**Kick-off: 125 mm bench vise with swivel base and anvil**

Repair shops and school workshops keep asking us for a general bench vise for filing, sawing, drilling and light hammering. We want one in the middle of the price range and plan on 4,000 a year.

What it must do:
- Jaws of the 125 mm trade size, opening at least 110 mm, with at least 65 mm from the top of the jaws down to whatever lies between them.
- Grip with 15 kN for no more than 400 N of hand force on the handle, and stay tight when let go.
- Turn through a full circle and lock at any angle, without tools and without reaching under the bench. It must not swing when the handle is pulled with 400 N at full opening.
- A flat of at least 80 x 80 mm for light hammering.
- Jaw tops no more than 200 mm above the bench.
- No more than 12 kg, so that one person can fit it.
- Filings fall on it all day, and greasing is irregular. They must not clog it.
- If somebody pulls too hard, something must visibly give before a main part breaks.

It goes on benches that are already drilled for M10 bolts, at three corners of a square on a 188 mm circle. The front right corner is free, because the bench leg is there. The circle's centre is 90 mm behind the bench's front edge.

We have machining, assembly and painting in house. Within reach are welding and press shops, iron and light-alloy foundries, forges, bar turners, spring makers, heat treaters, platers and fastener dealers.

# The design

**What the grip does to the rest**

The work sits near the top of the jaws and the screw has to run below it, so the grip also tries to tip the moving jaw. I put the jaw tops at 180 mm, the middle of the jaw plates at 170 and the screw's axis at 75.5. At 15 kN the tipping moment is 15 kN x 94.5 mm = 1,420 N m. This moment, more than the grip itself, sizes the slide, its guide and the body.

The opening is 130 mm, slightly more than the jaw width. Fully open is the worst case, because the least slide is left in the body. The slide then bears on the floor at the tunnel's mouth and on the roof about 120 mm further back, with 1,420 / 0.12 = 11.8 kN at each place. Greased at a friction of 0.12, these two add 2.8 kN of drag, so the screw pulls 17.8 kN.

**A channel that roofs the screw**

One choice is two round steel guide bars with the screw between them. To carry 1,420 N m at 200 MPa they need to be about 33 mm in diameter. They weigh about half as much again as a cast slide and leave the thread open to filings from above.

I choose a cast channel, open below, that covers the screw and passes over a fixed nut. It is 63 mm high and 52 wide, with guide strips 55 wide at the top. The channel is 39 mm wide under a 7 mm roof. Its section modulus at the top is about 20,600 mm³, so bending gives 1,420,000 / 20,600 = 69 MPa at the mouth.

Under the throat the channel narrows to 34 mm and the roof thickens to 12.5. The curve raises the stress there to an estimated 115 MPa, or 180 with the work at one end of the jaws, against at least 500 for the ductile iron. The jaws stand 73 mm above the slide.

**Screw and hand force**

The spindle is C45 with a Tr18 x 4 thread. Its lead angle is 4.5 degrees and the friction angle about 7, so it holds by itself. Thread and thrust washer take 1.65 + 1.32 = 2.97 N m per kN of pull, so 17.8 kN needs 53 N m. The handle slides until its ball is 170 mm from the axis, which makes 311 N. When the grease has gone, at a friction of 0.15, the grip takes about 66 N m. That is 388 N here, but would be 480 N on a handle that reached only 137.5 mm.

A two-start thread would close the jaws twice as fast, but needs about 460 N when the grease has gone, and no longer holds by its thread alone.

The thinnest section of the spindle is 13 mm across at the thread's run-out: 17,800 / 133 = 134 MPa.

A spring behind the jaw's front wall makes the jaw follow when the screw is backed off. It is 2.5 mm wire with four active coils, pressed from 34 to 24 mm, and gives about 98 N.

**Where the pull enters the body**

The ductile iron nut stands on the tunnel floor. A 19.9 mm peg takes the pull in shear, 17,800 / 311 = 57 MPa, so the M12 bolt only has to hold the nut down. A second peg 54 mm behind keeps the nut in line. The nut's front is about 32 mm behind the start of the bearing floor, which keeps its load away from the slide's. At 130 mm of opening the screw still reaches right through the 32 mm nut.

**Turning and locking from above**

A toothed ring locks only in steps. A centre bolt would lie under the slide and nut, and would have to be tightened from below the bench. Instead, a clamp ring hangs on two M10 screws that turn with the body. They pull it up under the lip of the base. The ring's step fits both base and body with 0.3 mm of play and is the pivot, so sideways pushes stay off the screws. They still carry the ring's share of the locking torque, up to about 640 N each.

With 6 N m on its sliding bar, a greased screw pulls 3.5 kN. Two of them on two dry faces at a friction of 0.15 hold 7 kN x 0.15 x (71 + 70) mm = 148 N m. At full opening, with the handle level and slid out, the hand is 285 mm in front of the swivel axis and 170 mm to the side. That is a lever of 332 mm, so 400 N makes up to 133 N m. When the lock screws' grease has gone, at a friction of 0.15, the same 6 N m makes them pull only 5.7 kN together, which holds 121 N m.

The base has ears on three corners of the bench's square and none over the leg.

**What gives first**

The handle is 13 mm cold-drawn mild steel with a yield of at least 300 MPa. It starts to bend where it leaves the spindle head, at about 411 N on its ball, or 70 N m. At 12 mm it would start at 323 N, less than the 388 N it has to take without grease. It folds at about 119 N m. Cold-drawn rod can be far stronger, so it is bought with a yield of 350 at most, and folds by 119 x 350 / 300 = 139 N m.

The moving jaw is weakest with the work at one end. I estimate that it breaks there from about 53 x 500 / 180 = 147 N m. In grey iron it could break from about 59 N m, before the handle has begun to bend.

**Iron castings, steel where it rubs**

A welded body would need many seams round the tunnel and would pull out of shape before machining. At 4,000 a year patterns pay, so body, base and clamp ring are sand cast in grey iron. The moving jaw is sand cast in ductile iron EN-GJS-500-7, which needs more feeding and costs more, but gives the throat its reserve.

- The body is moulded on its side with one core for the tunnel and one for the foot. This asks for a parting on the middle plane, 1.2 degrees of draft and 2 mm of stock on machined faces. The tunnel is broached, and foot, nut holes, anvil and plate seat are cut true to it.
- The moving jaw is moulded the same way with a channel core, then milled.
- Base and ring are turned on both sides. The ring's grip faces stay dry.
- The nut is sand cast too. Its foot and pegs are milled, and its barrel is bored and threaded.
- Jaw plates are 42CrMo4, milled, hardened and ground.
- Spindle, lock screws and handle knob are turned from bar. Handle and lock bars are cold-drawn rod. The handle's knob is riveted on, and the bars' ends are pinched, once they are through their holes. The spring is coiled with closed ends.

Plate screws, nut bolt, washers and split pin are bought to standard.

**Order of assembly**

1. Pass the handle through the spindle and rivet on its knob. Pass the lock bars through their screws and pinch their ends.
2. Feed the nut in through the tunnel, seat its pegs and bolt it from below. Screw on the jaw plates.
3. Lay the base over the clamp ring, lower the body on and run in the lock screws.
4. Slip the thrust washer on the spindle and put it through the jaw's front wall. Add the spring and its two washers from inside, compress them and fit the split pin through the open underside.
5. Grease the thread, washer and guides, feed in the slide and wind the spindle into the nut.

**Check against the brief**

- Jaws, opening, throat: met, with 125, 130 and 73 mm.
- 15 kN for 400 N: met by calculation when greased, at about 311 N. Not shown when the grease has gone: the 388 N is to be tested on a degreased vise, as the friction of 0.15 is a guess. Above 400 N the handle must be longer, and its bending worked out again.
- Stays tight: met, by the lead angle.
- Full circle, any angle, no tools: met.
- No swinging at 400 N: met by calculation with greased lock screws, 148 against 133 N m, but missed without grease, at 121. The lock bars must be lengthened before release, to give at least 6.6 N m for the same pull. To be tested, since it rests on dry faces.
- Hammering flat: met, about 94 x 93 mm. Its rear overhangs the body, so blows there are to be tested.
- Jaw height: met, 180 mm.
- Mass: missed. I estimate 13.9 kg against 12. Most of it is in the iron that carries the tipping moment. Question to the buyer: is this acceptable if the moving jaw is wound out for fitting, so that each lift stays under 12 kg?
- Filings: the slide covers the thread, but there are no seals. To be tested.
- Warning before breakage: missed, as body and spindle have yet to be worked out for the 139 N m at which the handle may fold. The greased screw then pulls 139 / 2.97 = 47 kN. The moving jaw's 147 N m is close to 139, and fresh grease loads the jaw more for the same torque, so the roof under its throat must be made thicker. It is then to be tested on castings, freshly greased and with the work at one end.
- Bench holes: met, three 11 mm holes on 188 mm. With the jaws closed the handle turns 155 mm in front of the circle's centre, clear of the bench's edge.
- Price: not costed.

One more weak spot. When the vise is swung over the bench, the handle cannot make full turns, because the bench is only 75.5 mm below the spindle's axis. It has to be slid across and worked by half turns.

The model that follows still has body and spindle as sized for a pull of 17.8 kN. I won't release it until both are worked out for the handle's folding torque, the roof under the jaw's throat is thicker, the lock bars are longer and the buyer has answered on the mass.

design.py (build123d, millimetres) builds the pieces and their assembly, and ends with product, the parts list, where each made piece names the folder of its shop programs. Its other words: bodies: what moves as one, the first standing still; joins: how the copies of a body hold; joints: a tree, each at 0 in the pose drawn; after: joints that move first; holds_by: the pair that keeps a setting, or hand, or load; stops: copies that meet at the end of a range; couples: gears, screws, belts and cables; springs: their two ends; order: each copy with the way it comes from, and how far; show: about six seconds of the product at work; stands: false if it is held, hung or bolted down; mounted: what a wall, door or bench holds; set: formed after fitting; comes_out: pulls right out; edge: stands at a table's edge; yearly: how many are made in a year; spec: the ratings, loads, sizes and flows of such a product.

FILE: design.py
"""Bench vise, 125 mm, with swivel base and anvil."""
from functools import cache
from math import radians, tan

from build123d import *


# Heights are from the bench. The body's x is from the swivel axis, the moving jaw's from its plate's face.
DRAFT, STOCK, EDGE, BLEND = 1.2, 2, 1.5, 2  # castings: degrees from the parting, machining stock, outer and inner radius
JAW_W, JAW_TOP, FIXED_FACE = 125, 180, -67
GAP, OPENING = 30, 130

# Jaw plates and their seats
PLATE_H, PLATE_T = 20, 10
GROOVE_PITCH, GROOVE_ANGLE, GROOVE_DEPTH, GROOVES = 10, 30, 0.4, 16
SCREW_Y, SCREW_Z, SCREW_HOLE, SINK_D = 37.5, JAW_TOP - PLATE_H / 2, 5.5, 11
SCREW_D, SCREW_PITCH, SCREW_L, SCREW_HEAD, SCREW_K = 5, 0.8, 18, 9.2, 2.5  # DIN 965 M5 x 18, length
SCREW_TAP, SCREW_DRILL = 10, 11.5  # depths
LEDGE = JAW_TOP - PLATE_H
BLOCK_X, BLOCK_Z, CHEEK_W = (4, 26), (147.5, 178), 110  # x behind the plate's face

# Slide and tunnel
SLIDE_W, WAY_W, WAY_H, SLIDE_Z = 52, 55, 10, (44, 107)
WAY_X, SLIDE_END, LEAD_IN = (10, 255), (251, 267), 2.5  # a chamfer leads the way's end into the tunnel's guides
PLAY = 0.3  # of the slide in the tunnel
TUNNEL_W, TUNNEL_H = WAY_W + PLAY, SLIDE_Z[1] - SLIDE_Z[0] + PLAY

# Moving jaw
NOSE_X, NOSE_ARC, NOSE_TAPER, NOSE_FLARE = -66, ((-66, 114), (-56, 144), (-25, 172)), 28, 29
THROAT_AT, THROAT_R, BEAD_AT, BEAD_R = (-4, 127.5), 22.5, (-67.5, 109), 6.5
SEAT_D, SEAT_X = 26.5, -62.5  # counterbore for the thrust washer and the spindle's head
CHANNEL_W, CHANNEL_TOP, FRONT_WALL = 39, 100, 16
NECK_W, NECK_TOP, NECK_X = 34, 92.5, (10, 40)  # the channel narrows ahead of the way, to thicken the throat

# Body
BODY_W, DECK = 80, 124
BACK_ARC, BACK_TAPER, BACK_FLARE = ((-42, 173), (-19, 158), (6, DECK)), 16, 20
FRONT_ARC, UNDERCUT_ARC = ((-60, 36), (-55, 86), (-43, 130)), ((-43, 130), (-45, 142), (-54, 151))
RIB_ARC, RIB_W, RIB_Y, RIB_R, RIB_FOOT = ((-55, 30), (-50.5, 72), (-39, 110)), 20, 52.5, 8.5, 30
REAR_X, KNEE_Z, BRACE_ANGLE, BRACE_W, BRACE_Y = 42, 68, 50, 14, 44.5
ANVIL_X, ANVIL_Z, ANVIL_W = (15, 111), (113.5, 128), 93
LABEL_AT, LABEL, LABEL_H = (-1.5, 81), (42, 22), 0.8
FOOT_D, FOOT_TOP, FOOT_CROWN = 150, 40.5, 2.5
SHELF_X, SHELF_W, SHELF_TIP, PAD_X = (-113, -71), 55, 34, (-58, 69)
RELIEF_X, RELIEF = -65, 0.5  # the shelf is eased ahead of this, so that the slide bears between the tunnel's walls
COVE_R, WEB_W = 4, 46  # the notch behind the shelf is round, and a web bridges its middle
REGISTER_TOP = 27  # the foot is bored like the base up to here, and pivots on the clamp ring
HOLLOW_D, HOLLOW_TOP, HOLLOW_FRONT = 126, 35, -40  # cored under the foot, solid under the shelf's root
BOSS_D, SPINE_W = 22, 40  # left in the hollow round the lock screws and under the nut
CHAMBER_W = 68  # cored between the guides and up into the jaw
CHAMBER = ((-42, 49), (-31, 112), (-34, 158), (-14, 141), (2, 115), (32, 115), (32, 49))

# Swivel base and clamp ring
BASE_D, BASE_H, SHOULDER_Z, BASE_PARTING = 158, 22, 16, 11
EAR_AT, EAR_R, EAR_H, EAR_ARC, BENCH_HOLE = 94, 12, 13, 144, 11  # ISO 273 holes for M10 bench bolts
EARS, BASE_TURN = (-90, 0, 90), 45
BORE_D, RECESS_D, LIP_Z = 134, 144, 13
LIP_CHAMFER, STEP_R = 1, 0.8  # the lip's chamfer clears the radius at the foot of the ring's step
RING_D, RING_BORE, RING_FLATS, RING_Z, RING_PLAY = 143, 123, 88, (2, 26), 0.3

# Swivel locks
LOCK_Y, LOCK_SEAT, LOCK_SPOT = 57.5, 39, 19
LOCK_HEAD_D, LOCK_HEAD_H, LOCK_CHAMFER = 17.5, 25, 1.5
LOCK_D, LOCK_PITCH, LOCK_L, LOCK_THREAD, LOCK_HOLE = 10, 1.5, 34, 26, 11  # M10
BAR_D, BAR_L, BAR_Z, BAR_HOLE, BAR_SINK = 6, 78, 12.5, 6.5, 9
PINCH_L, PINCH_W, PINCH_T = 6, 8, 4
BAR_OUT, RING_DROP = 25, 0.3  # how far a bar slides from the middle, and the slackened ring sinks
SLACK = 360 * RING_DROP / LOCK_PITCH

# Spindle, handle and nut; x from the spindle's shoulder, but the nut's from the swivel axis
AXIS_Z, HEAD_D, HEAD_L, CHAMFER = 75.5, 25, 36, 1
HANDLE_AT, HANDLE_D, HANDLE_HOLE, HANDLE_L, BALL_D, BALL_TIP = -24, 13, 13.5, 197.5, 19, 5
SPIGOT_D, KNOB_HOLE, KNOB_SINK = 7.9, 8, 11.5  # one ball is riveted on rather than upset after fitting
HANDLE_OUT = HANDLE_L / 2 - 2 * BALL_TIP - HEAD_D / 2
THREAD_D, LEAD, FLANK, ROOT_W, CREST_GAP = 18, 4, 15, 1.45, 0.25  # Tr18 x 4, right hand
SHANK_D, THREAD_X, RELIEF_W, SPINDLE_HOLE = 17.9, (92, 260), 8, 18.5
ROOT_D, NUT_BORE, NUT_ROOT = THREAD_D - LEAD - 2 * CREST_GAP, THREAD_D - LEAD, THREAD_D + 2 * CREST_GAP
NUT_MOUTH = NUT_ROOT + 0.5
NUT_X, NUT_D, NUT_L, NUT_FOOT_L, NUT_FOOT_H, HEEL_H = -33, 30, 32, 82, 18, 8  # the nut stands well behind the tunnel's mouth
PEG_AT, PEG_D, PEG_H, PEG_HOLE = 20, 19.9, 12, 20  # the nut's peg takes the spindle's pull into the body
GUIDE_AT, GUIDE_D, GUIDE_H, GUIDE_HOLE = 74, 9.8, 6, 10  # a second peg aims the nut along the slide
BOLT_AT, BOLT_D, BOLT_PITCH, BOLT_L, BOLT_AF, BOLT_HEAD = 54, 12, 1.75, 40, 18, 7.5  # ISO 4017 M12 x 40
BOLT_HOLE, BOLT_WASHER = 13, (13, 24, 2.5)  # ISO 7089 M12
THRUST = (19.15, 26, 1.5)  # DIN 988 S 19 x 26, hardened; its bore clears the radius under the head
WASHER = (18.15, 25, 1.5)  # DIN 988 S 18 x 25
PIN_HOLE, PIN_D, PIN_L, PIN_EYE, PIN_SPREAD = 3.2, 2.9, 25, 5.8, 115  # ISO 1234 3.2 x 25, its legs bent round the shank
SPRING_D, SPRING_WIRE, SPRING_COILS, SPRING_L, SPRING_FREE = 24, 2.5, 4, 24, 34
WALL_X = NOSE_X + FRONT_WALL - SEAT_X + THRUST[2]
PIN_AT = WALL_X + 2 * WASHER[2] + SPRING_L + PIN_D / 2

LOW, HIGH = (Align.CENTER, Align.CENTER, Align.MIN), (Align.CENTER, Align.CENTER, Align.MAX)
LOCKS = [(0, -LOCK_Y), (0, LOCK_Y)]
PEGS = [(PEG_AT, PEG_D, PEG_H, PEG_HOLE), (GUIDE_AT, GUIDE_D, GUIDE_H, GUIDE_HOLE)]


def span(xs, zs):
    return (xs[0], zs[0]), (xs[1], zs[0]), (xs[1], zs[1]), (xs[0], zs[1])


def near(shapes, x, y):
    return shapes.sort_by_distance((x, y, 0))[0]


def drawn(side, width, edge=0):
    """A side outline drawn to both sides of the parting with draft, its outer edges rounded."""
    with BuildPart() as piece:
        extrude(side, amount=width / 2, dir=(0, -1, 0))
        draft(piece.faces().filter_by(Axis.Y, reverse=True), Plane.XZ, DRAFT)
        if edge:
            fillet(piece.faces().sort_by(Axis.Y)[0].edges(), edge)
        mirror(about=Plane.XZ)
    return piece.part


def slab(corners, width, corner=0, edge=0):
    with BuildSketch(Plane.XZ) as side:
        Polygon(*corners, align=None)
        if corner:
            fillet(side.vertices(), corner)
    return drawn(side.sketch, width, edge)


def flared(side, width, flare, root, way, taper, rounded):
    """A jaw's neck from its side outline: it flares out under the jaw block, and its cheeks taper away from the block."""
    top, reach, blank = BLOCK_Z[0] + 2.5, 320, drawn(side, JAW_W)
    with BuildPart() as neck:
        add(blank)
        with BuildSketch(Plane.YZ):
            with BuildLine():
                Polyline((0, JAW_TOP), (0, 0), (width / 2, 0), (width / 2, top - flare))
                arc = JernArc((width / 2, top - flare), (0, 1), flare, -85)
                Polyline(arc @ 1, (JAW_W / 2, top + 1), (JAW_W / 2, JAW_TOP), (0, JAW_TOP))
            make_face()
            mirror(about=Plane.YZ)
        extrude(amount=reach, both=True, mode=Mode.INTERSECT)
        with BuildSketch():
            run = (CHEEK_W - width - 2) / 2 / tan(radians(taper))
            Polygon((root - way * reach, 0), (root - way * reach, CHEEK_W / 2), (root, CHEEK_W / 2),
                    (root + way * run, width / 2 + 1), (root + way * reach, width / 2 + 1), (root + way * reach, 0), align=None)
            mirror(about=Plane.XZ)
        extrude(amount=JAW_TOP, dir=(0, 0, 1), mode=Mode.INTERSECT)
        rim = [e for e in neck.edges() if abs(e.center().Y) > width / 2 - 1 and rounded(e.center())]
        fillet([e for e in rim if all(side.wire().distance_to(((e @ t).X, 0, (e @ t).Z)) < EDGE for t in (0, 0.5, 1))], EDGE)
    return neck.part


def plate_seat(face, way):
    """What is cut from a jaw block for its plate: the rebate and two tapped holes."""
    with BuildPart() as seat:
        with Locations((face, 0, LEDGE)):
            Box(2 * PLATE_T, JAW_W + 2, PLATE_H, align=LOW)
        with Locations(*[Plane((face + way * PLATE_T, y, SCREW_Z), z_dir=(way, 0, 0)) for y in (-SCREW_Y, SCREW_Y)]):
            Cylinder(SCREW_D / 2, SCREW_TAP, align=LOW)
            Cylinder((SCREW_D - SCREW_PITCH) / 2, SCREW_DRILL, align=LOW)
    return seat.part


def thread_groove(root_d, open_d, first, turns):
    """The turns of a trapezoidal groove round Z, the first of them beginning at z = first on the +x side."""
    mouth = ROOT_W + abs(open_d - root_d) * tan(radians(FLANK))
    with BuildPart() as turn:
        with BuildLine() as path:
            Helix(LEAD, LEAD, root_d / 2)
        with BuildSketch(Plane.XZ):
            Polygon((root_d / 2, -ROOT_W / 2), (open_d / 2, -mouth / 2), (open_d / 2, mouth / 2), (root_d / 2, ROOT_W / 2), align=None)
        sweep(path=path.line, is_frenet=True)
    return [Pos(0, 0, first + k * LEAD) * turn.part for k in range(turns)]


def back_x(z):
    """The body's slanted back at height z."""
    return REAR_X + (z - KNEE_Z) / tan(radians(BRACE_ANGLE))


def body_neck():
    """The tunnel's housing, which rises into the fixed jaw's rounded back."""
    low, waist = FRONT_ARC[0][1], FRONT_ARC[2]
    with BuildSketch(Plane.XZ) as side:
        with BuildLine():
            for arc in (FRONT_ARC, UNDERCUT_ARC, BACK_ARC):
                ThreePointArc(*arc)
            Polyline(UNDERCUT_ARC[2], (UNDERCUT_ARC[2][0], BACK_ARC[0][1]), BACK_ARC[0])
            Polyline(BACK_ARC[2], (back_x(DECK) - 1, DECK), (REAR_X - 1, KNEE_Z), (REAR_X - 1, low), FRONT_ARC[0])
        make_face()
        fillet(near(side.vertices(), *BACK_ARC[2]), 7)
        fillet(near(side.vertices(), *waist), 12)

    def rounded(at):
        front = at.X < waist[0] + 2 and FOOT_TOP < at.Z < BLOCK_Z[0]
        return front or BACK_ARC[0][0] < at.X < ANVIL_X[1] and at.Z > DECK - 2

    return flared(side.sketch, BODY_W, BACK_FLARE, FIXED_FACE + BLOCK_X[1], 1, BACK_TAPER, rounded)


def body_ribs():
    """What stands out of the side walls: round ribs in front, flat braces under the anvil, their blends, and the label pads."""
    low, under, waist = FRONT_ARC[0][1], ANVIL_Z[0] + 4, FRONT_ARC[2][0]
    with BuildSketch(Plane.XZ) as rib:
        with BuildLine(mode=Mode.PRIVATE) as spine:
            ThreePointArc(*RIB_ARC)
        SlotArc(spine.wire(), RIB_W)
    ribs = drawn(rib.sketch, 2 * RIB_Y, RIB_R) & slab(span((-FOOT_D, 0), (RIB_FOOT, DECK)), JAW_W)
    ribs = fillet([e for e in ribs.edges() if e.bounding_box().max.Z < RIB_FOOT + 2 and e.length < JAW_W and abs(e.center().Y) > 1], 3)
    braces = slab([(REAR_X, low), (REAR_X, KNEE_Z), (back_x(under), under), (back_x(under) - BRACE_W - 4, under),
                   (REAR_X - BRACE_W, KNEE_Z + 4), (REAR_X - BRACE_W, low)], 2 * BRACE_Y, 2.5, EDGE)
    panel = slab([(RIB_ARC[0][0], low + 1), RIB_ARC[1], (waist, RIB_ARC[2][1]), (waist, DECK - 1), (0, DECK - 1), (ANVIL_X[0], under - 1),
                  (back_x(under) - 10, under - 1), (REAR_X - BRACE_W / 2, KNEE_Z), (REAR_X - BRACE_W / 2, low + 1)], JAW_W)
    with BuildPart() as blends:
        Box(2 * FOOT_D, BODY_W, 2 * JAW_TOP)
        add([ribs, braces])
        fillet(blends.edges(Select.NEW), BLEND)
        add(panel, mode=Mode.INTERSECT)
    with BuildSketch(Plane.XZ) as label:
        with Locations(LABEL_AT):
            RectangleRounded(*LABEL, 3)
    return [ribs, braces, blends.part, drawn(label.sketch, BODY_W + 2 * LABEL_H, LABEL_H - 0.2)]


def body_shelf():
    """What the slide rests on: the shelf, the tunnel's floor, and the web and cove that tie them together."""
    low, floor, (tip, root) = FRONT_ARC[0][1], SLIDE_Z[0] + STOCK, SHELF_X
    with BuildSketch(Plane.XZ) as bracket:
        Polygon((tip, SHELF_TIP), (root, BASE_H + 1), (PAD_X[0], BASE_H + 1), (PAD_X[0], FOOT_TOP - 0.5),
                (root, FOOT_TOP - 0.5), (root, floor), (tip, floor), align=None)
        fillet(near(bracket.vertices(), root, FOOT_TOP), COVE_R)
    shelf = drawn(bracket.sketch, SHELF_W)
    with BuildSketch(Plane.XZ) as side:
        Polygon(*span((root + COVE_R - 1, PAD_X[0]), (low, FOOT_TOP + COVE_R)), align=None)
        with Locations((root + COVE_R - 1, FOOT_TOP + COVE_R)):
            Circle(COVE_R, mode=Mode.SUBTRACT)
    cove = drawn(side.sketch, BODY_W - 2) & Cylinder(FOOT_D / 2 - 1, DECK)
    return [shelf, cove, slab(span(PAD_X, (low - 1, floor)), SHELF_W), slab(span((root - 1, PAD_X[0] + 1), (low, floor)), WEB_W)]


@cache
def body_casting():
    """The body as its pattern forms it: parted on the middle plane, with stock, without the cored hollows."""
    neck, ribs, shelf = body_neck(), body_ribs(), body_shelf()
    block = slab(span([FIXED_FACE + x for x in BLOCK_X], BLOCK_Z), JAW_W, 2.5, 1)
    anvil = slab(span(ANVIL_X, (ANVIL_Z[0], ANVIL_Z[1] + STOCK + 1)), ANVIL_W, 2.5, 1)
    above_sole = slab(span((-FOOT_D, FOOT_D), (BASE_H - STOCK - 1.5, DECK)), FOOT_D + 2)
    with BuildPart() as body:
        with BuildSketch(Plane.XZ) as foot:
            Polygon((0, 0), (FOOT_D / 2, 0), (FOOT_D / 2, FOOT_TOP), (0, FOOT_TOP + FOOT_CROWN), align=None)
            fillet(near(foot.vertices(), FOOT_D / 2, FOOT_TOP), EDGE)
        revolve()
        add(above_sole, mode=Mode.INTERSECT)
        add(neck)
        fillet(body.edges(Select.NEW).filter_by(lambda e: abs(e.center().X) < BRACE_W), BLEND)
        add(anvil)
        fillet(body.edges(Select.NEW), BLEND)
        add(block)
        fillet(body.edges(Select.NEW), 1)
        add(ribs + shelf)
    return body.part


def chamber_core():
    return slab(CHAMBER, CHAMBER_W, 6, 4)


def hollow_core():
    """The recess under the foot, with stock, and two hollows that leave a spine for the nut and bosses for the lock screws."""
    with BuildPart() as core:
        with BuildSketch() as plan:
            Circle(HOLLOW_D / 2)
            with Locations(LOCKS[0]):
                Circle(BOSS_D / 2, mode=Mode.SUBTRACT)
            split(bisect_by=Plane.YZ.offset(HOLLOW_FRONT))
            split(bisect_by=Plane.XZ.offset(SPINE_W / 2))
            fillet(plan.vertices(), 5)
        extrude(amount=HOLLOW_TOP)
        draft(core.faces().filter_by(Axis.Z, reverse=True), Plane.XY.offset(BASE_H), DRAFT)
        fillet(core.faces().sort_by(Axis.Z)[-1].edges(), 3)
        mirror(about=Plane.XZ)
        Cylinder(BORE_D / 2 - STOCK, REGISTER_TOP - STOCK, align=LOW)
        fillet(core.edges().filter_by(GeomType.CIRCLE).group_by(SortBy.RADIUS)[-1].sort_by(Axis.Z)[-1], 1.8)
    return core.part


def make_body():
    casting, cuts = body_casting(), [chamber_core(), hollow_core(), plate_seat(FIXED_FACE, 1)]
    with BuildPart() as body:
        add(casting)
        add(cuts, mode=Mode.SUBTRACT)
        split(bisect_by=Plane.XY.offset(BASE_H))
        with Locations((sum(ANVIL_X) / 2, 0, ANVIL_Z[1])):
            Box(ANVIL_X[1] - ANVIL_X[0] + 2, JAW_W, 10, align=LOW, mode=Mode.SUBTRACT)
        with Locations((0, 0, SLIDE_Z[0])):
            Box(2 * FOOT_D, TUNNEL_W, TUNNEL_H, align=LOW, mode=Mode.SUBTRACT)
        with Locations((RELIEF_X, 0, SLIDE_Z[0] - RELIEF)):
            Box(FOOT_D, BODY_W, RELIEF, align=(Align.MAX, Align.CENTER, Align.MIN), mode=Mode.SUBTRACT)
        with Locations(*[(x, y, LOCK_SEAT) for x, y in LOCKS]):
            Cylinder(LOCK_SPOT / 2, 5, align=LOW, mode=Mode.SUBTRACT)
            Cylinder(LOCK_HOLE / 2, LOCK_SEAT, align=HIGH, mode=Mode.SUBTRACT)
        Cylinder(BORE_D / 2, REGISTER_TOP, align=LOW, mode=Mode.SUBTRACT)
        for at, hole in ((PEG_AT, PEG_HOLE), (BOLT_AT, BOLT_HOLE), (GUIDE_AT, GUIDE_HOLE)):
            with Locations((NUT_X + at, 0, SLIDE_Z[0])):
                Cylinder(hole / 2, SLIDE_Z[0], align=HIGH, mode=Mode.SUBTRACT)
    return body.part


@cache
def jaw_casting():
    """The moving jaw as its pattern forms it: parted on the middle plane, with stock, without the cored channel."""
    sole = SLIDE_Z[0] - STOCK - 0.5
    with BuildSketch(Plane.XZ) as side:
        with BuildLine():
            ThreePointArc(*NOSE_ARC)
            throat = CenterArc(THROAT_AT, THROAT_R, 100, 170)
            Polyline(NOSE_ARC[2], ((throat @ 0).X, NOSE_ARC[2][1]), throat @ 0)
            Polyline(throat @ 1, (SLIDE_END[0], (throat @ 1).Y), (SLIDE_END[1], sole), (NOSE_X, sole), NOSE_ARC[0])
        make_face()
        with Locations(BEAD_AT):
            Circle(BEAD_R)
        fillet([near(side.vertices(), NOSE_X, BEAD_AT[1] + way * BEAD_R) for way in (-1, 1)], 3)
    neck = flared(side.sketch, SLIDE_W, NOSE_FLARE, -BLOCK_X[1], -1, NOSE_TAPER, lambda at: at.X < -BLOCK_X[1] - 1 and at.Z > SLIDE_Z[0])
    block = slab(span([-x for x in BLOCK_X[::-1]], BLOCK_Z), JAW_W, 2.5, 1)
    way = slab(span(WAY_X, (SLIDE_Z[1] - WAY_H, SLIDE_Z[1] + STOCK + 0.5)), WAY_W + 2 * STOCK)
    with BuildPart() as jaw:
        add(neck)
        add(way)
        fillet(jaw.edges(Select.NEW).filter_by(Axis.X).group_by(Axis.Z)[0], BLEND)
        add(block)
        fillet(jaw.edges(Select.NEW).filter_by(lambda e: e.center().Z > NOSE_ARC[2][1] - 3), 1)
    return jaw.part


def channel_core(sole=SLIDE_Z[0] - 15, end=SLIDE_END[1] + 25):
    """The slide's round-roofed channel, open below and behind, narrower and lower under the throat."""
    neck, full = (NECK_W / 2, NECK_TOP), (CHANNEL_W / 2, CHANNEL_TOP)
    with BuildPart() as core:
        for x, (r, top) in ((NOSE_X + FRONT_WALL, neck), (NECK_X[0], neck), (NECK_X[1], full), (end, full)):
            foot = r + (top - r - sole) * tan(radians(DRAFT))
            with BuildSketch(Plane.YZ.offset(x)):
                with BuildLine():
                    Polyline((r, top - r), (foot, sole), (-foot, sole), (-r, top - r))
                    ThreePointArc((-r, top - r), (0, top), (r, top - r))
                make_face()
        loft(ruled=True)
        fillet(core.faces().sort_by(Axis.X)[0].edges().sort_by(Axis.Z)[1:], 3)
    return core.part


def make_moving_jaw():
    casting, cuts = jaw_casting(), [channel_core(), plate_seat(0, -1)]
    with BuildPart() as jaw:
        add(casting)
        add(cuts, mode=Mode.SUBTRACT)
        split(bisect_by=Plane.XY.offset(SLIDE_Z[0]))
        with BuildSketch(Plane.YZ.offset(WAY_X[0] - 1)):
            with Locations((0, SLIDE_Z[1])):
                Rectangle(2 * WAY_W, 3 * WAY_H)
                Rectangle(WAY_W, 2 * WAY_H, align=(Align.CENTER, Align.MAX), mode=Mode.SUBTRACT)
        extrude(amount=WAY_X[1], mode=Mode.SUBTRACT)
        with Locations((WAY_X[1] - LEAD_IN, 0, SLIDE_Z[1])):
            Box(WAY_H, WAY_W, WAY_H, rotation=(0, 45, 0), align=(Align.MIN, Align.CENTER, Align.MIN), mode=Mode.SUBTRACT)
            for way in (-1, 1):
                with Locations((0, way * WAY_W / 2)):
                    Box(WAY_H, WAY_H, WAY_H, rotation=(0, 0, -45), align=(Align.MIN, Align.MIN, Align.MAX), mode=Mode.SUBTRACT)
        with Locations(Plane((SEAT_X, 0, AXIS_Z), z_dir=(1, 0, 0))):
            Cylinder(SEAT_D / 2, 5, align=HIGH, mode=Mode.SUBTRACT)
            Cylinder(SPINDLE_HOLE / 2, FRONT_WALL, align=LOW, mode=Mode.SUBTRACT)
    return jaw.part

@cache
def base_casting():
    """The base without its bore, with stock on both faces; it is parted under the rounded edge of its ears."""
    parting, lean = Plane.XY.offset(BASE_PARTING), tan(radians(DRAFT))
    with BuildSketch(parting) as plan:
        Circle(BASE_D / 2)
        with Locations(*[Rot(0, 0, a) for a in EARS]):
            add(ear_outline())
        fillet(plan.vertices().filter_by(lambda v: abs(Vector(v).length - BASE_D / 2) < 0.01 and v.X > -BASE_D / 4), 6)
    with BuildPart() as ears:
        extrude(plan.sketch, amount=EAR_H - BASE_PARTING)
        draft(ears.faces().filter_by(Axis.Z, reverse=True), parting, DRAFT)
        fillet(ears.edges().group_by(Axis.Z)[-1], EDGE)
    with BuildPart() as base:
        extrude(plan.sketch, amount=-BASE_PARTING - STOCK)
        draft(base.faces().filter_by(Axis.Z, reverse=True), parting, -DRAFT)
        with BuildSketch(Plane.XZ) as side:
            crease = (BASE_D / 2 - (SHOULDER_Z - BASE_PARTING) * lean, SHOULDER_Z)
            Polygon((0, BASE_PARTING), (BASE_D / 2, BASE_PARTING), crease, (FOOT_D / 2 - 1, BASE_H + STOCK), (0, BASE_H + STOCK), align=None)
            fillet(near(side.vertices(), *crease), 4)
        revolve()
        add(ears.part)
        fillet([e for e in base.edges() if abs(e.center().Z - EAR_H) < 0.01 and abs((e.center() - (0, 0, EAR_H)).length - BASE_D / 2) < 0.1], BLEND)
    return base.part


def ear_outline():
    with BuildSketch(mode=Mode.PRIVATE) as ear:
        with BuildLine():
            tip = CenterArc((EAR_AT, 0), EAR_R, -EAR_ARC / 2, EAR_ARC)
            root = [tip @ 1 + (tip % 1) * EAR_AT / 3, tip @ 0 - (tip % 0) * EAR_AT / 3]
            Polyline(tip @ 1, *root, tip @ 0)
        make_face()
    return ear.sketch


def make_base():
    casting = base_casting()
    with BuildPart() as base:
        add(casting)
        Box(2 * BASE_D, 2 * BASE_D, BASE_H, align=LOW, mode=Mode.INTERSECT)
        Cylinder(BORE_D / 2, BASE_H, align=LOW, mode=Mode.SUBTRACT)
        Cylinder(RECESS_D / 2, LIP_Z, align=LOW, mode=Mode.SUBTRACT)
        with Locations((0, 0, LIP_Z)):
            Cone(BORE_D / 2 + LIP_CHAMFER, BORE_D / 2, LIP_CHAMFER, align=LOW, mode=Mode.SUBTRACT)
        with PolarLocations(EAR_AT, len(EARS), EARS[0], 90 * len(EARS)):
            Cylinder(BENCH_HOLE / 2, EAR_H, align=LOW, mode=Mode.SUBTRACT)
    return base.part


@cache
def ring_casting():
    """The clamp ring, thickened at both screws, with stock outside and on both faces; it is parted at its underside."""
    parting = Plane.XY.offset(RING_Z[0] - STOCK)
    with BuildSketch() as opening:
        Circle(RING_BORE / 2)
        Rectangle(RING_D, RING_FLATS, mode=Mode.INTERSECT)
        fillet(opening.vertices().filter_by(lambda v: abs(v.Y) > 1), 10)
    with BuildPart() as ring:
        with BuildSketch(parting):
            Circle(RING_D / 2 + STOCK)
            add(opening.sketch, mode=Mode.SUBTRACT)
        extrude(amount=RING_Z[1] - RING_Z[0] + 2 * STOCK)
        draft(ring.faces().filter_by(Axis.Z, reverse=True), parting, DRAFT)
        with BuildSketch(Plane.XZ) as side:
            step, flange, top = BORE_D / 2 + STOCK, LIP_Z + STOCK, RING_Z[1] + STOCK
            Polygon((0, 0), (RING_D, 0), (RING_D, flange), (step + 0.5, flange), (step, top), (0, top), align=None)
            fillet(near(side.vertices(), step, flange), BLEND + 1)
        revolve(mode=Mode.INTERSECT)
    return ring.part


def make_clamp_ring():
    """Its flange clamps the base's lip; its step stands through the base into the body's foot, and is the swivel's pivot."""
    casting, step, (low, top) = ring_casting(), (BORE_D - RING_PLAY) / 2, RING_Z
    with BuildPart() as ring:
        add(casting)
        with BuildSketch(Plane.XZ) as side:
            Polygon((0, low), (RING_D / 2, low), (RING_D / 2, LIP_Z), (step, LIP_Z), (step, top), (0, top), align=None)
            fillet(near(side.vertices(), step, LIP_Z), STEP_R)
            chamfer(near(side.vertices(), step, top), CHAMFER / 2)
        revolve(mode=Mode.INTERSECT)
        with Locations(*LOCKS):
            Cylinder(LOCK_D / 2, top, align=LOW, mode=Mode.SUBTRACT)
    return ring.part


@cache
def nut_casting():
    """The nut round Z, its foot toward +x, with stock under the foot and round the pegs."""
    sole = AXIS_Z - SLIDE_Z[0]
    with BuildSketch(Plane.XZ) as side:
        Polygon((-NUT_D, 0), (sole + STOCK, 0), (sole + STOCK, NUT_FOOT_L), (sole - HEEL_H, NUT_FOOT_L), (sole - NUT_FOOT_H, BOLT_AT + BOLT_D),
                (sole - NUT_FOOT_H, NUT_L), (-NUT_D, NUT_L), align=None)
        fillet(near(side.vertices(), sole - NUT_FOOT_H, NUT_L), 3)
    blank = drawn(side.sketch, NUT_D + 2)
    pegs = [slab(span((sole, sole + high + STOCK), (at - hole / 2 - STOCK, at + hole / 2 + STOCK)), hole + 2 * STOCK) for at, _, high, hole in PEGS]
    with BuildPart() as nut:
        with BuildSketch():
            SlotCenterPoint((sole, 0), (0, 0), NUT_D)
        extrude(amount=NUT_FOOT_L)
        add(blank, mode=Mode.INTERSECT)
        add(pegs)
    return nut.part


def make_nut():
    casting, sole = nut_casting(), AXIS_Z - SLIDE_Z[0]
    groove = thread_groove(NUT_ROOT, NUT_BORE - 0.5, -LEAD, NUT_L // LEAD + 2)
    with BuildPart() as nut:
        add(casting)
        split(bisect_by=Plane.YZ.offset(sole), keep=Keep.BOTTOM)
        for at, across, high, _ in PEGS:
            with BuildSketch(Plane((sole, 0, at), z_dir=(1, 0, 0))):
                Circle(across / 2)
            extrude(amount=high)
            chamfer(nut.edges(Select.LAST).sort_by(Axis.X)[-1], CHAMFER)
        with Locations(Plane((sole, 0, BOLT_AT), z_dir=(-1, 0, 0))):
            Cylinder(BOLT_D / 2, NUT_FOOT_H + 1, align=LOW, mode=Mode.SUBTRACT)
        Cylinder(NUT_BORE / 2, NUT_L, align=LOW, mode=Mode.SUBTRACT)
        with Locations(Plane.XY, Plane((0, 0, NUT_L), z_dir=(0, 0, -1))):
            Cone(NUT_MOUTH / 2, NUT_BORE / 2, (NUT_MOUTH - NUT_BORE) / 2, align=LOW, mode=Mode.SUBTRACT)
        add(groove, mode=Mode.SUBTRACT)
    return nut.part


def spindle_profile():
    """Radius and z of the turned spindle, from its tail to its head's face."""
    (start, end), r, root = THREAD_X, SHANK_D / 2, ROOT_D / 2 - 0.25
    rise = r - root
    return [(root, end), (r, end - rise), (r, start + rise), (root, start), (root, start - RELIEF_W + rise), (r, start - RELIEF_W),
            (r, 0), (HEAD_D / 2, 0), (HEAD_D / 2, CHAMFER - HEAD_L), (HEAD_D / 2 - CHAMFER, -HEAD_L)]


def make_spindle():
    groove = thread_groove(ROOT_D, THREAD_D + 0.5, THREAD_X[0] - LEAD / 2, (THREAD_X[1] - THREAD_X[0]) // LEAD + 1)
    with BuildPart() as spindle:
        with BuildSketch(Plane.XZ):
            Polygon((0, THREAD_X[1]), *spindle_profile(), (0, -HEAD_L), align=None)
        revolve()
        with Locations((0, 0, HANDLE_AT)):
            Cylinder(HANDLE_HOLE / 2, 2 * HEAD_D, rotation=(90, 0, 0), mode=Mode.SUBTRACT)
        with Locations((0, 0, PIN_AT)):
            Cylinder(PIN_HOLE / 2, 2 * THREAD_D, rotation=(0, 90, 0), mode=Mode.SUBTRACT)
        add(groove, mode=Mode.SUBTRACT)
    return spindle.part


def make_ball():
    with BuildPart() as ball:
        Sphere(BALL_D / 2)
        Box(BALL_D, BALL_D, 2 * BALL_TIP, mode=Mode.INTERSECT)
    return ball.part


def make_handle():
    """A rod along Z with a ball at one end; the spigot at the other is riveted flush into the knob."""
    ball = make_ball()
    with BuildPart() as handle:
        Cylinder(HANDLE_D / 2, HANDLE_L - 4 * BALL_TIP)
        with Locations((0, 0, BALL_TIP - HANDLE_L / 2)):
            add(ball)
        with Locations((0, 0, HANDLE_L / 2)):
            Cylinder(SPIGOT_D / 2, 2 * BALL_TIP, align=HIGH)
            Cone(SPIGOT_D / 2, KNOB_SINK / 2, (KNOB_SINK - SPIGOT_D) / 2, align=HIGH)
    return handle.part


def make_handle_knob():
    ball = make_ball()
    with BuildPart() as knob:
        add(ball)
        with Locations((0, 0, BALL_TIP)):
            CounterSinkHole(KNOB_HOLE / 2, KNOB_SINK / 2, counter_sink_angle=90)
    return knob.part


def make_jaw_plate():
    """Its back on z = 0, its length along x."""
    with BuildPart() as groove:
        with BuildSketch(Plane.YZ):
            Polygon((0, -GROOVE_DEPTH), (1, 1 - GROOVE_DEPTH), (-1, 1 - GROOVE_DEPTH), align=None)
        extrude(amount=1.5 * PLATE_H, both=True)
    with BuildPart() as plate:
        Box(JAW_W, PLATE_H, PLATE_T, align=LOW)
        with Locations((0, 0, PLATE_T)):
            with GridLocations(2 * SCREW_Y, 0, 2, 1):
                CounterSinkHole(SCREW_HOLE / 2, SINK_D / 2, counter_sink_angle=90)
            with GridLocations(GROOVE_PITCH, 0, GROOVES, 1):
                for way in (-1, 1):
                    add(groove.part, rotation=(0, 0, way * GROOVE_ANGLE), mode=Mode.SUBTRACT)
    return plate.part


def make_lock_screw():
    with BuildPart() as screw:
        Cylinder(LOCK_HEAD_D / 2, LOCK_HEAD_H, align=LOW)
        Cylinder(LOCK_D / 2, LOCK_L, align=HIGH)
        chamfer(screw.edges().sort_by(Axis.Z)[-1], LOCK_CHAMFER)
        chamfer(screw.edges().sort_by(Axis.Z)[0], CHAMFER)
        with Locations(*[Plane((way * LOCK_HEAD_D / 2, 0, BAR_Z), z_dir=(way, 0, 0)) for way in (-1, 1)]):
            CounterSinkHole(BAR_HOLE / 2, BAR_SINK / 2, LOCK_HEAD_D / 2, 90)
    return screw.part


def make_lock_bar():
    with BuildPart() as bar:
        with BuildSketch(Plane.YZ):
            Circle(BAR_D / 2)
        extrude(amount=BAR_L / 2 - PINCH_L)
        chamfer(bar.edges().sort_by(Axis.X)[-1], 0.8)
        with BuildSketch(Plane.YZ.offset(BAR_L / 2 - PINCH_L)):
            SlotOverall(PINCH_W, PINCH_T)
        extrude(amount=PINCH_L)
        fillet(bar.faces().sort_by(Axis.X)[-1].edges(), 1)
        mirror(about=Plane.YZ)
    return bar.part


def make_washer(bore, outside, thickness):
    with BuildPart() as washer:
        Cylinder(outside / 2, thickness, align=LOW)
        Hole(bore / 2)
    return washer.part


def make_spring():
    return make_washer(SPRING_D - 2 * SPRING_WIRE, SPRING_D, SPRING_L)


def make_plate_screw():
    with BuildPart() as screw:
        Cylinder(SCREW_D / 2, SCREW_L, align=HIGH)
        Cone(SCREW_D / 2, SCREW_D / 2 + SCREW_K, SCREW_K, align=HIGH)
        Cylinder(SCREW_HEAD / 2, SCREW_L, align=HIGH, mode=Mode.INTERSECT)
        with BuildSketch(Plane.XZ):
            Polygon((-2.6, 0), (-1, -2.5), (1, -2.5), (2.6, 0), align=None)
        slot = extrude(amount=0.5, both=True, mode=Mode.SUBTRACT)
        add(slot, rotation=(0, 0, 90), mode=Mode.SUBTRACT)
    return screw.part


def make_nut_bolt():
    with BuildPart() as bolt:
        with BuildSketch():
            RegularPolygon(BOLT_AF / 2, 6, major_radius=False)
        extrude(amount=BOLT_HEAD)
        Cylinder(BOLT_D / 2, BOLT_L, align=HIGH)
    return bolt.part


def make_pin():
    """A split pin along Z: its eye lies below z = 0, and its half-round legs are bent back round the spindle."""
    straight, bend = SHANK_D - 0.7, 2
    with BuildPart() as pin:
        with BuildLine(Plane.YZ) as leg:
            Line((0, -1), (0, straight))
            knee = JernArc((0, straight), (0, 1), bend, -PIN_SPREAD)
            Line(knee @ 1, knee @ 1 + (knee % 1) * (PIN_L - straight - knee.length))
        with BuildSketch(Plane.XY.offset(-1)):
            Circle(PIN_D / 2)
            split(bisect_by=Plane.XZ.offset(-0.05), keep=Keep.BOTTOM)
        sweep(path=leg.line)
        mirror(about=Plane.XZ)
        with Locations((0, 0, -PIN_EYE / 2)):
            Cylinder(PIN_EYE / 2, PIN_D, rotation=(0, 90, 0))
            Cylinder((PIN_EYE - PIN_D) / 2, PIN_D, rotation=(0, 90, 0), mode=Mode.SUBTRACT)
    return pin.part


MOVING_FACE = FIXED_FACE - GAP
SHOULDER_X = MOVING_FACE + SEAT_X - THRUST[2]
SPRING_X = SHOULDER_X + WALL_X + WASHER[2]


def on_axis(x):
    return Pos(x, 0, AXIS_Z) * Rot(0, 90, 0)


if __name__ == "__main__":
    plate, screw, washer = make_jaw_plate(), make_plate_screw(), make_washer(*WASHER)
    lock, bar = make_lock_screw(), make_lock_bar()
    seats = [Plane((face + way * PLATE_T, 0, SCREW_Z), x_dir=(0, 1, 0), z_dir=(-way, 0, 0)).location
             for face, way in ((FIXED_FACE, 1), (MOVING_FACE, -1))]
    sunk = PLATE_T - (SINK_D - SCREW_D) / 2 + SCREW_K
    under_nut = Pos(NUT_X + BOLT_AT, 0, REGISTER_TOP - BOLT_WASHER[2])
    across = Pos(SHOULDER_X + HANDLE_AT, 0, AXIS_Z) * Rot(-90, 0, 0)
    assembly = Compound(children=[
        Rot(0, 0, BASE_TURN) * make_base(),  # Base-1
        Location() * make_clamp_ring(),  # Clamp ring-1
        Location() * make_body(),  # Body-1
        on_axis(NUT_X) * make_nut(),  # Nut-1
        under_nut * make_washer(*BOLT_WASHER),  # Bolt washer-1
        under_nut * Rot(180, 0, 0) * make_nut_bolt(),  # Nut bolt-1
        Pos(MOVING_FACE, 0, 0) * make_moving_jaw(),  # Moving jaw-1
        *[seat * plate for seat in seats],  # Jaw plate
        *[seat * Pos(y, 0, sunk) * screw for seat in seats for y in (-SCREW_Y, SCREW_Y)],  # Plate screw
        on_axis(SHOULDER_X) * make_spindle(),  # Spindle-1
        across * make_handle(),  # Handle-1
        across * Pos(0, 0, HANDLE_L / 2 - BALL_TIP) * make_handle_knob(),  # Handle knob-1
        on_axis(SHOULDER_X) * make_washer(*THRUST),  # Thrust washer-1
        *[on_axis(x) * washer for x in (SPRING_X - WASHER[2], SPRING_X + SPRING_L)],  # Spring washer
        on_axis(SPRING_X) * make_spring(),  # Spring-1
        Pos(SHOULDER_X + PIN_AT, 0, AXIS_Z - SHANK_D / 2) * make_pin(),  # Pin-1
        *[Pos(x, y, LOCK_SEAT) * lock for x, y in LOCKS],  # Lock screw
        *[Pos(x + BAR_OUT, y, LOCK_SEAT + BAR_Z) * bar for x, y in LOCKS],  # Lock bar
    ])


def thread(male, d, pitch, start, end):
    return {"male": male, "d": d, "pitch": pitch, "from": list(start), "to": list(end)}


PAINT, TURN = "#5b606b paint", 360 / LEAD
SLACKENED = {"near bar": -2 * BAR_OUT, "near lock": SLACK, "far lock": SLACK}
product = {
    "name": "Bench vise 125 mm with swivel base and anvil",
    "yearly": 4000,
    "pieces": {
        # The anvil, the slide's top, the guides and the seats are masked and stay bare; each piece has one finish
        "Base": {"folder": "base", "material": "cast iron", "finish": PAINT},
        "Clamp ring": {"folder": "clamp_ring", "material": "cast iron", "finish": "cast iron",
                       "threads": [thread(False, LOCK_D, LOCK_PITCH, (x, y, RING_Z[1]), (x, y, RING_Z[0])) for x, y in LOCKS]},
        "Body": {"folder": "body", "material": "cast iron", "finish": PAINT},
        "Nut": {"folder": "nut", "material": "ductile iron", "finish": "cast iron"},
        "Moving jaw": {"folder": "moving_jaw", "material": "ductile iron", "finish": PAINT},
        "Jaw plate": {"folder": "jaw_plate", "material": "alloy steel 42CrMo4", "finish": "steel"},
        "Spindle": {"folder": "spindle", "material": "steel C45", "finish": "zinc steel"},
        # The handle and the lock bars are cold-drawn S235JR+C; the handle's rod is bought with a yield of 300 to 350 MPa,
        # to fold before the moving jaw breaks
        "Handle": {"folder": "handle", "material": "mild steel S235", "finish": "zinc steel", "set": True},
        "Handle knob": {"folder": "handle_knob", "material": "free-cutting steel 11SMnPb30", "finish": "zinc steel"},
        "Spring": {"folder": "spring", "material": "spring steel", "finish": "blackened steel"},
        "Lock screw": {"folder": "lock_screw", "material": "free-cutting steel 11SMnPb30", "finish": "zinc steel",
                       "threads": [thread(True, LOCK_D, LOCK_PITCH, (0, 0, LOCK_THREAD - LOCK_L), (0, 0, -LOCK_L))]},
        "Lock bar": {"folder": "lock_bar", "material": "mild steel S235", "finish": "zinc steel", "set": True},
        "Plate screw": {"bought": "countersunk cross-recess screw DIN 965 M5 x 18", "material": "steel", "finish": "zinc steel",
                        "threads": [thread(True, SCREW_D, SCREW_PITCH, (0, 0, -3), (0, 0, -SCREW_L))]},
        "Spring washer": {"bought": "support washer DIN 988 S 18 x 25 x 1.5", "material": "spring steel", "finish": "steel"},
        "Thrust washer": {"bought": "hardened support washer DIN 988 S 19 x 26 x 1.5", "material": "spring steel", "finish": "steel"},
        "Pin": {"bought": "split pin ISO 1234 3.2 x 25", "material": "steel", "finish": "zinc steel", "set": True},
        "Nut bolt": {"bought": "ISO4017 M12x40"},
        "Bolt washer": {"bought": "ISO7089 M12"},
    },
    "bodies": {
        "base": ["Base-1"],
        "ring": ["Clamp ring-1"],
        "body": ["Body-1", "Nut-1", "Nut bolt-1", "Bolt washer-1", "Jaw plate-1", "Plate screw-1", "Plate screw-2"],
        # The spring and its washers are loose on the spindle, and go with what they bear on
        "jaw": ["Moving jaw-1", "Jaw plate-2", "Plate screw-3", "Plate screw-4", "Thrust washer-1", "Spring washer-1"],
        "spindle": ["Spindle-1", "Spring-1", "Spring washer-2", "Pin-1"],
        "handle": ["Handle-1", "Handle knob-1"],
        "near lock": ["Lock screw-1"], "near bar": ["Lock bar-1"],
        "far lock": ["Lock screw-2"], "far bar": ["Lock bar-2"],
    },
    "joins": [["Handle-1", "Handle knob-1", "stake"]],
    "joints": [
        {"name": "swivel", "type": "hinge", "on": "base", "moves": "body", "at": [0, 0, BASE_H], "axis": [0, 0, 1],
         "after": {**SLACKENED, "ring": -RING_DROP}, "holds_by": ["Clamp ring-1", "Base-1"]},
        {"name": "ring", "type": "slide", "on": "body", "moves": "ring", "at": [0, 0, LIP_Z], "axis": [0, 0, 1],
         "range": [-RING_DROP, 0], "after": SLACKENED},
        # The range is the rated opening; the thread leaves the nut 32 further on, and the jaw then pulls out
        {"name": "jaw", "type": "slide", "on": "body", "moves": "jaw", "at": [0, 0, AXIS_Z], "axis": [1, 0, 0],
         "range": [GAP - OPENING, GAP], "comes_out": True},
        {"name": "spindle", "type": "hinge", "on": "jaw", "moves": "spindle", "at": [SHOULDER_X, 0, AXIS_Z], "axis": [1, 0, 0],
         "range": [(GAP - OPENING) * TURN, GAP * TURN], "holds_by": ["Spindle-1", "Nut-1"]},
        # The handle and the lock bars slide freely, and fall to their ends when upright
        {"name": "handle", "type": "slide", "on": "spindle", "moves": "handle", "at": [SHOULDER_X + HANDLE_AT, 0, AXIS_Z],
         "axis": [0, 1, 0], "range": [-HANDLE_OUT, HANDLE_OUT], "holds_by": "hand"},
        # The locks are greased. Each turns on by half turns, its bar slid back between them, until it comes out
        *[{"name": f"{side} lock", "type": "screw", "on": "ring", "moves": f"{side} lock", "at": [x, y, LOCK_SEAT], "axis": [0, 0, 1],
           "pitch": LOCK_PITCH, "range": [0, 180], "after": after}
          for side, (x, y), after in zip(("near", "far"), LOCKS, ({"near bar": -2 * BAR_OUT}, {}))],
        *[{"name": f"{side} bar", "type": "slide", "on": f"{side} lock", "moves": f"{side} bar", "at": [x, y, LOCK_SEAT + BAR_Z],
           "axis": [1, 0, 0], "range": [-2 * BAR_OUT, 0], "holds_by": "hand"} for side, (x, y) in zip(("near", "far"), LOCKS)],
    ],
    # Thread, thrust washer and guides are greased
    "couples": [{"follows": "jaw", "drive": "spindle", "ratio": 1 / TURN, "between": ["Nut-1", "Spindle-1"]}],
    "springs": [{"copy": "Spring-1", "from": ["jaw", [SPRING_X, 0, AXIS_Z]], "to": ["spindle", [SPRING_X + SPRING_L, 0, AXIS_Z]]}],
    "stops": [
        {"joint": "ring", "at": 0, "between": ["Clamp ring-1", "Base-1"]},
        {"joint": "ring", "at": -RING_DROP, "between": ["Lock screw-1", "Body-1"]},
        {"joint": "jaw", "at": GAP, "between": ["Jaw plate-2", "Jaw plate-1"]},
        {"joint": "handle", "at": HANDLE_OUT, "between": ["Handle-1", "Spindle-1"]},
        {"joint": "handle", "at": -HANDLE_OUT, "between": ["Handle knob-1", "Spindle-1"]},
        *[{"joint": f"{side} bar", "at": at, "between": [f"Lock bar-{k}", f"Lock screw-{k}"]}
          for k, side in ((1, "near"), (2, "far")) for at in (-2 * BAR_OUT, 0)],
    ],
    # Screws and spindle are wound in, not pushed, and the spring is held compressed while the pin goes in
    "order": [
        {"put": ["Base-1"]},
        {"put": ["Clamp ring-1"], "from": [0, 0, -1], "travel": 30},
        {"group": "body", "steps": [
            {"put": ["Body-1"]},
            {"put": ["Nut-1"], "path": [[0, 0, PEG_H + 2], [-170, 0, 0]]},
            {"put": ["Bolt washer-1"], "from": [0, 0, -1], "travel": 20},
            {"put": ["Nut bolt-1"], "from": [0, 0, -1], "travel": 45},
            {"put": ["Jaw plate-1"], "from": [-1, 0, 0], "travel": 20},
            {"put": ["Plate screw-1", "Plate screw-2"], "from": [-1, 0, 0], "travel": 25}]},
        {"put": ["@body"], "from": [0, 0, 1], "travel": 30},
        *[step for k in (1, 2) for step in (
            {"group": f"lock {k}", "steps": [{"put": [f"Lock screw-{k}"]}, {"put": [f"Lock bar-{k}"], "from": [1, 0, 0], "travel": 30}]},
            {"put": [f"@lock {k}"], "from": [0, 0, 1], "travel": 40})],
        {"group": "jaw", "steps": [
            {"put": ["Moving jaw-1"]},
            {"put": ["Jaw plate-2"], "from": [1, 0, 0], "travel": 20},
            {"put": ["Plate screw-3", "Plate screw-4"], "from": [1, 0, 0], "travel": 25},
            {"group": "spindle", "steps": [
                {"put": ["Spindle-1"]},
                {"put": ["Handle-1"], "from": [0, -1, 0], "travel": 120},
                {"put": ["Handle knob-1"], "from": [0, 1, 0], "travel": 20},
                {"put": ["Thrust washer-1"], "from": [1, 0, 0], "travel": 270}]},
            {"put": ["@spindle"], "from": [-1, 0, 0], "travel": 270},
            *[{"put": [copy], "from": [1, 0, 0], "travel": 330} for copy in ("Spring washer-1", "Spring-1", "Spring washer-2")],
            {"put": ["Pin-1"], "from": [0, 0, -1], "travel": 50}]},
        {"put": ["@jaw"], "from": [-1, 0, 0], "travel": 290},
    ],
    "show": [
        {"move": {"spindle": GAP * TURN}, "seconds": 1.5},
        {"move": {"spindle": -40 * TURN}, "seconds": 2.5},
        {"move": {"near bar": -2 * BAR_OUT}, "seconds": 0.4},
        {"move": {"near lock": SLACK, "far lock": SLACK, "ring": -RING_DROP}, "seconds": 0.5},
        {"move": {"swivel": 60}, "seconds": 1},
        {"move": {"near lock": 0, "far lock": 0, "ring": 0}, "seconds": 0.5},
    ],
    "stands": False, "mounted": ["Base-1"], "edge": [-1, 0, 90],
    "spec": {
        "work": [{"drive": "spindle", "by": "arm", "out": "jaw", "travel": OPENING, "newtons": 15000}],
        "loads": [{"joint": "spindle", "newton_metres": 66}, {"joint": "near lock", "newton_metres": 6}],
        "mates": [["Base-1", f"PCD {2 * EAR_AT}"]],
    },
}
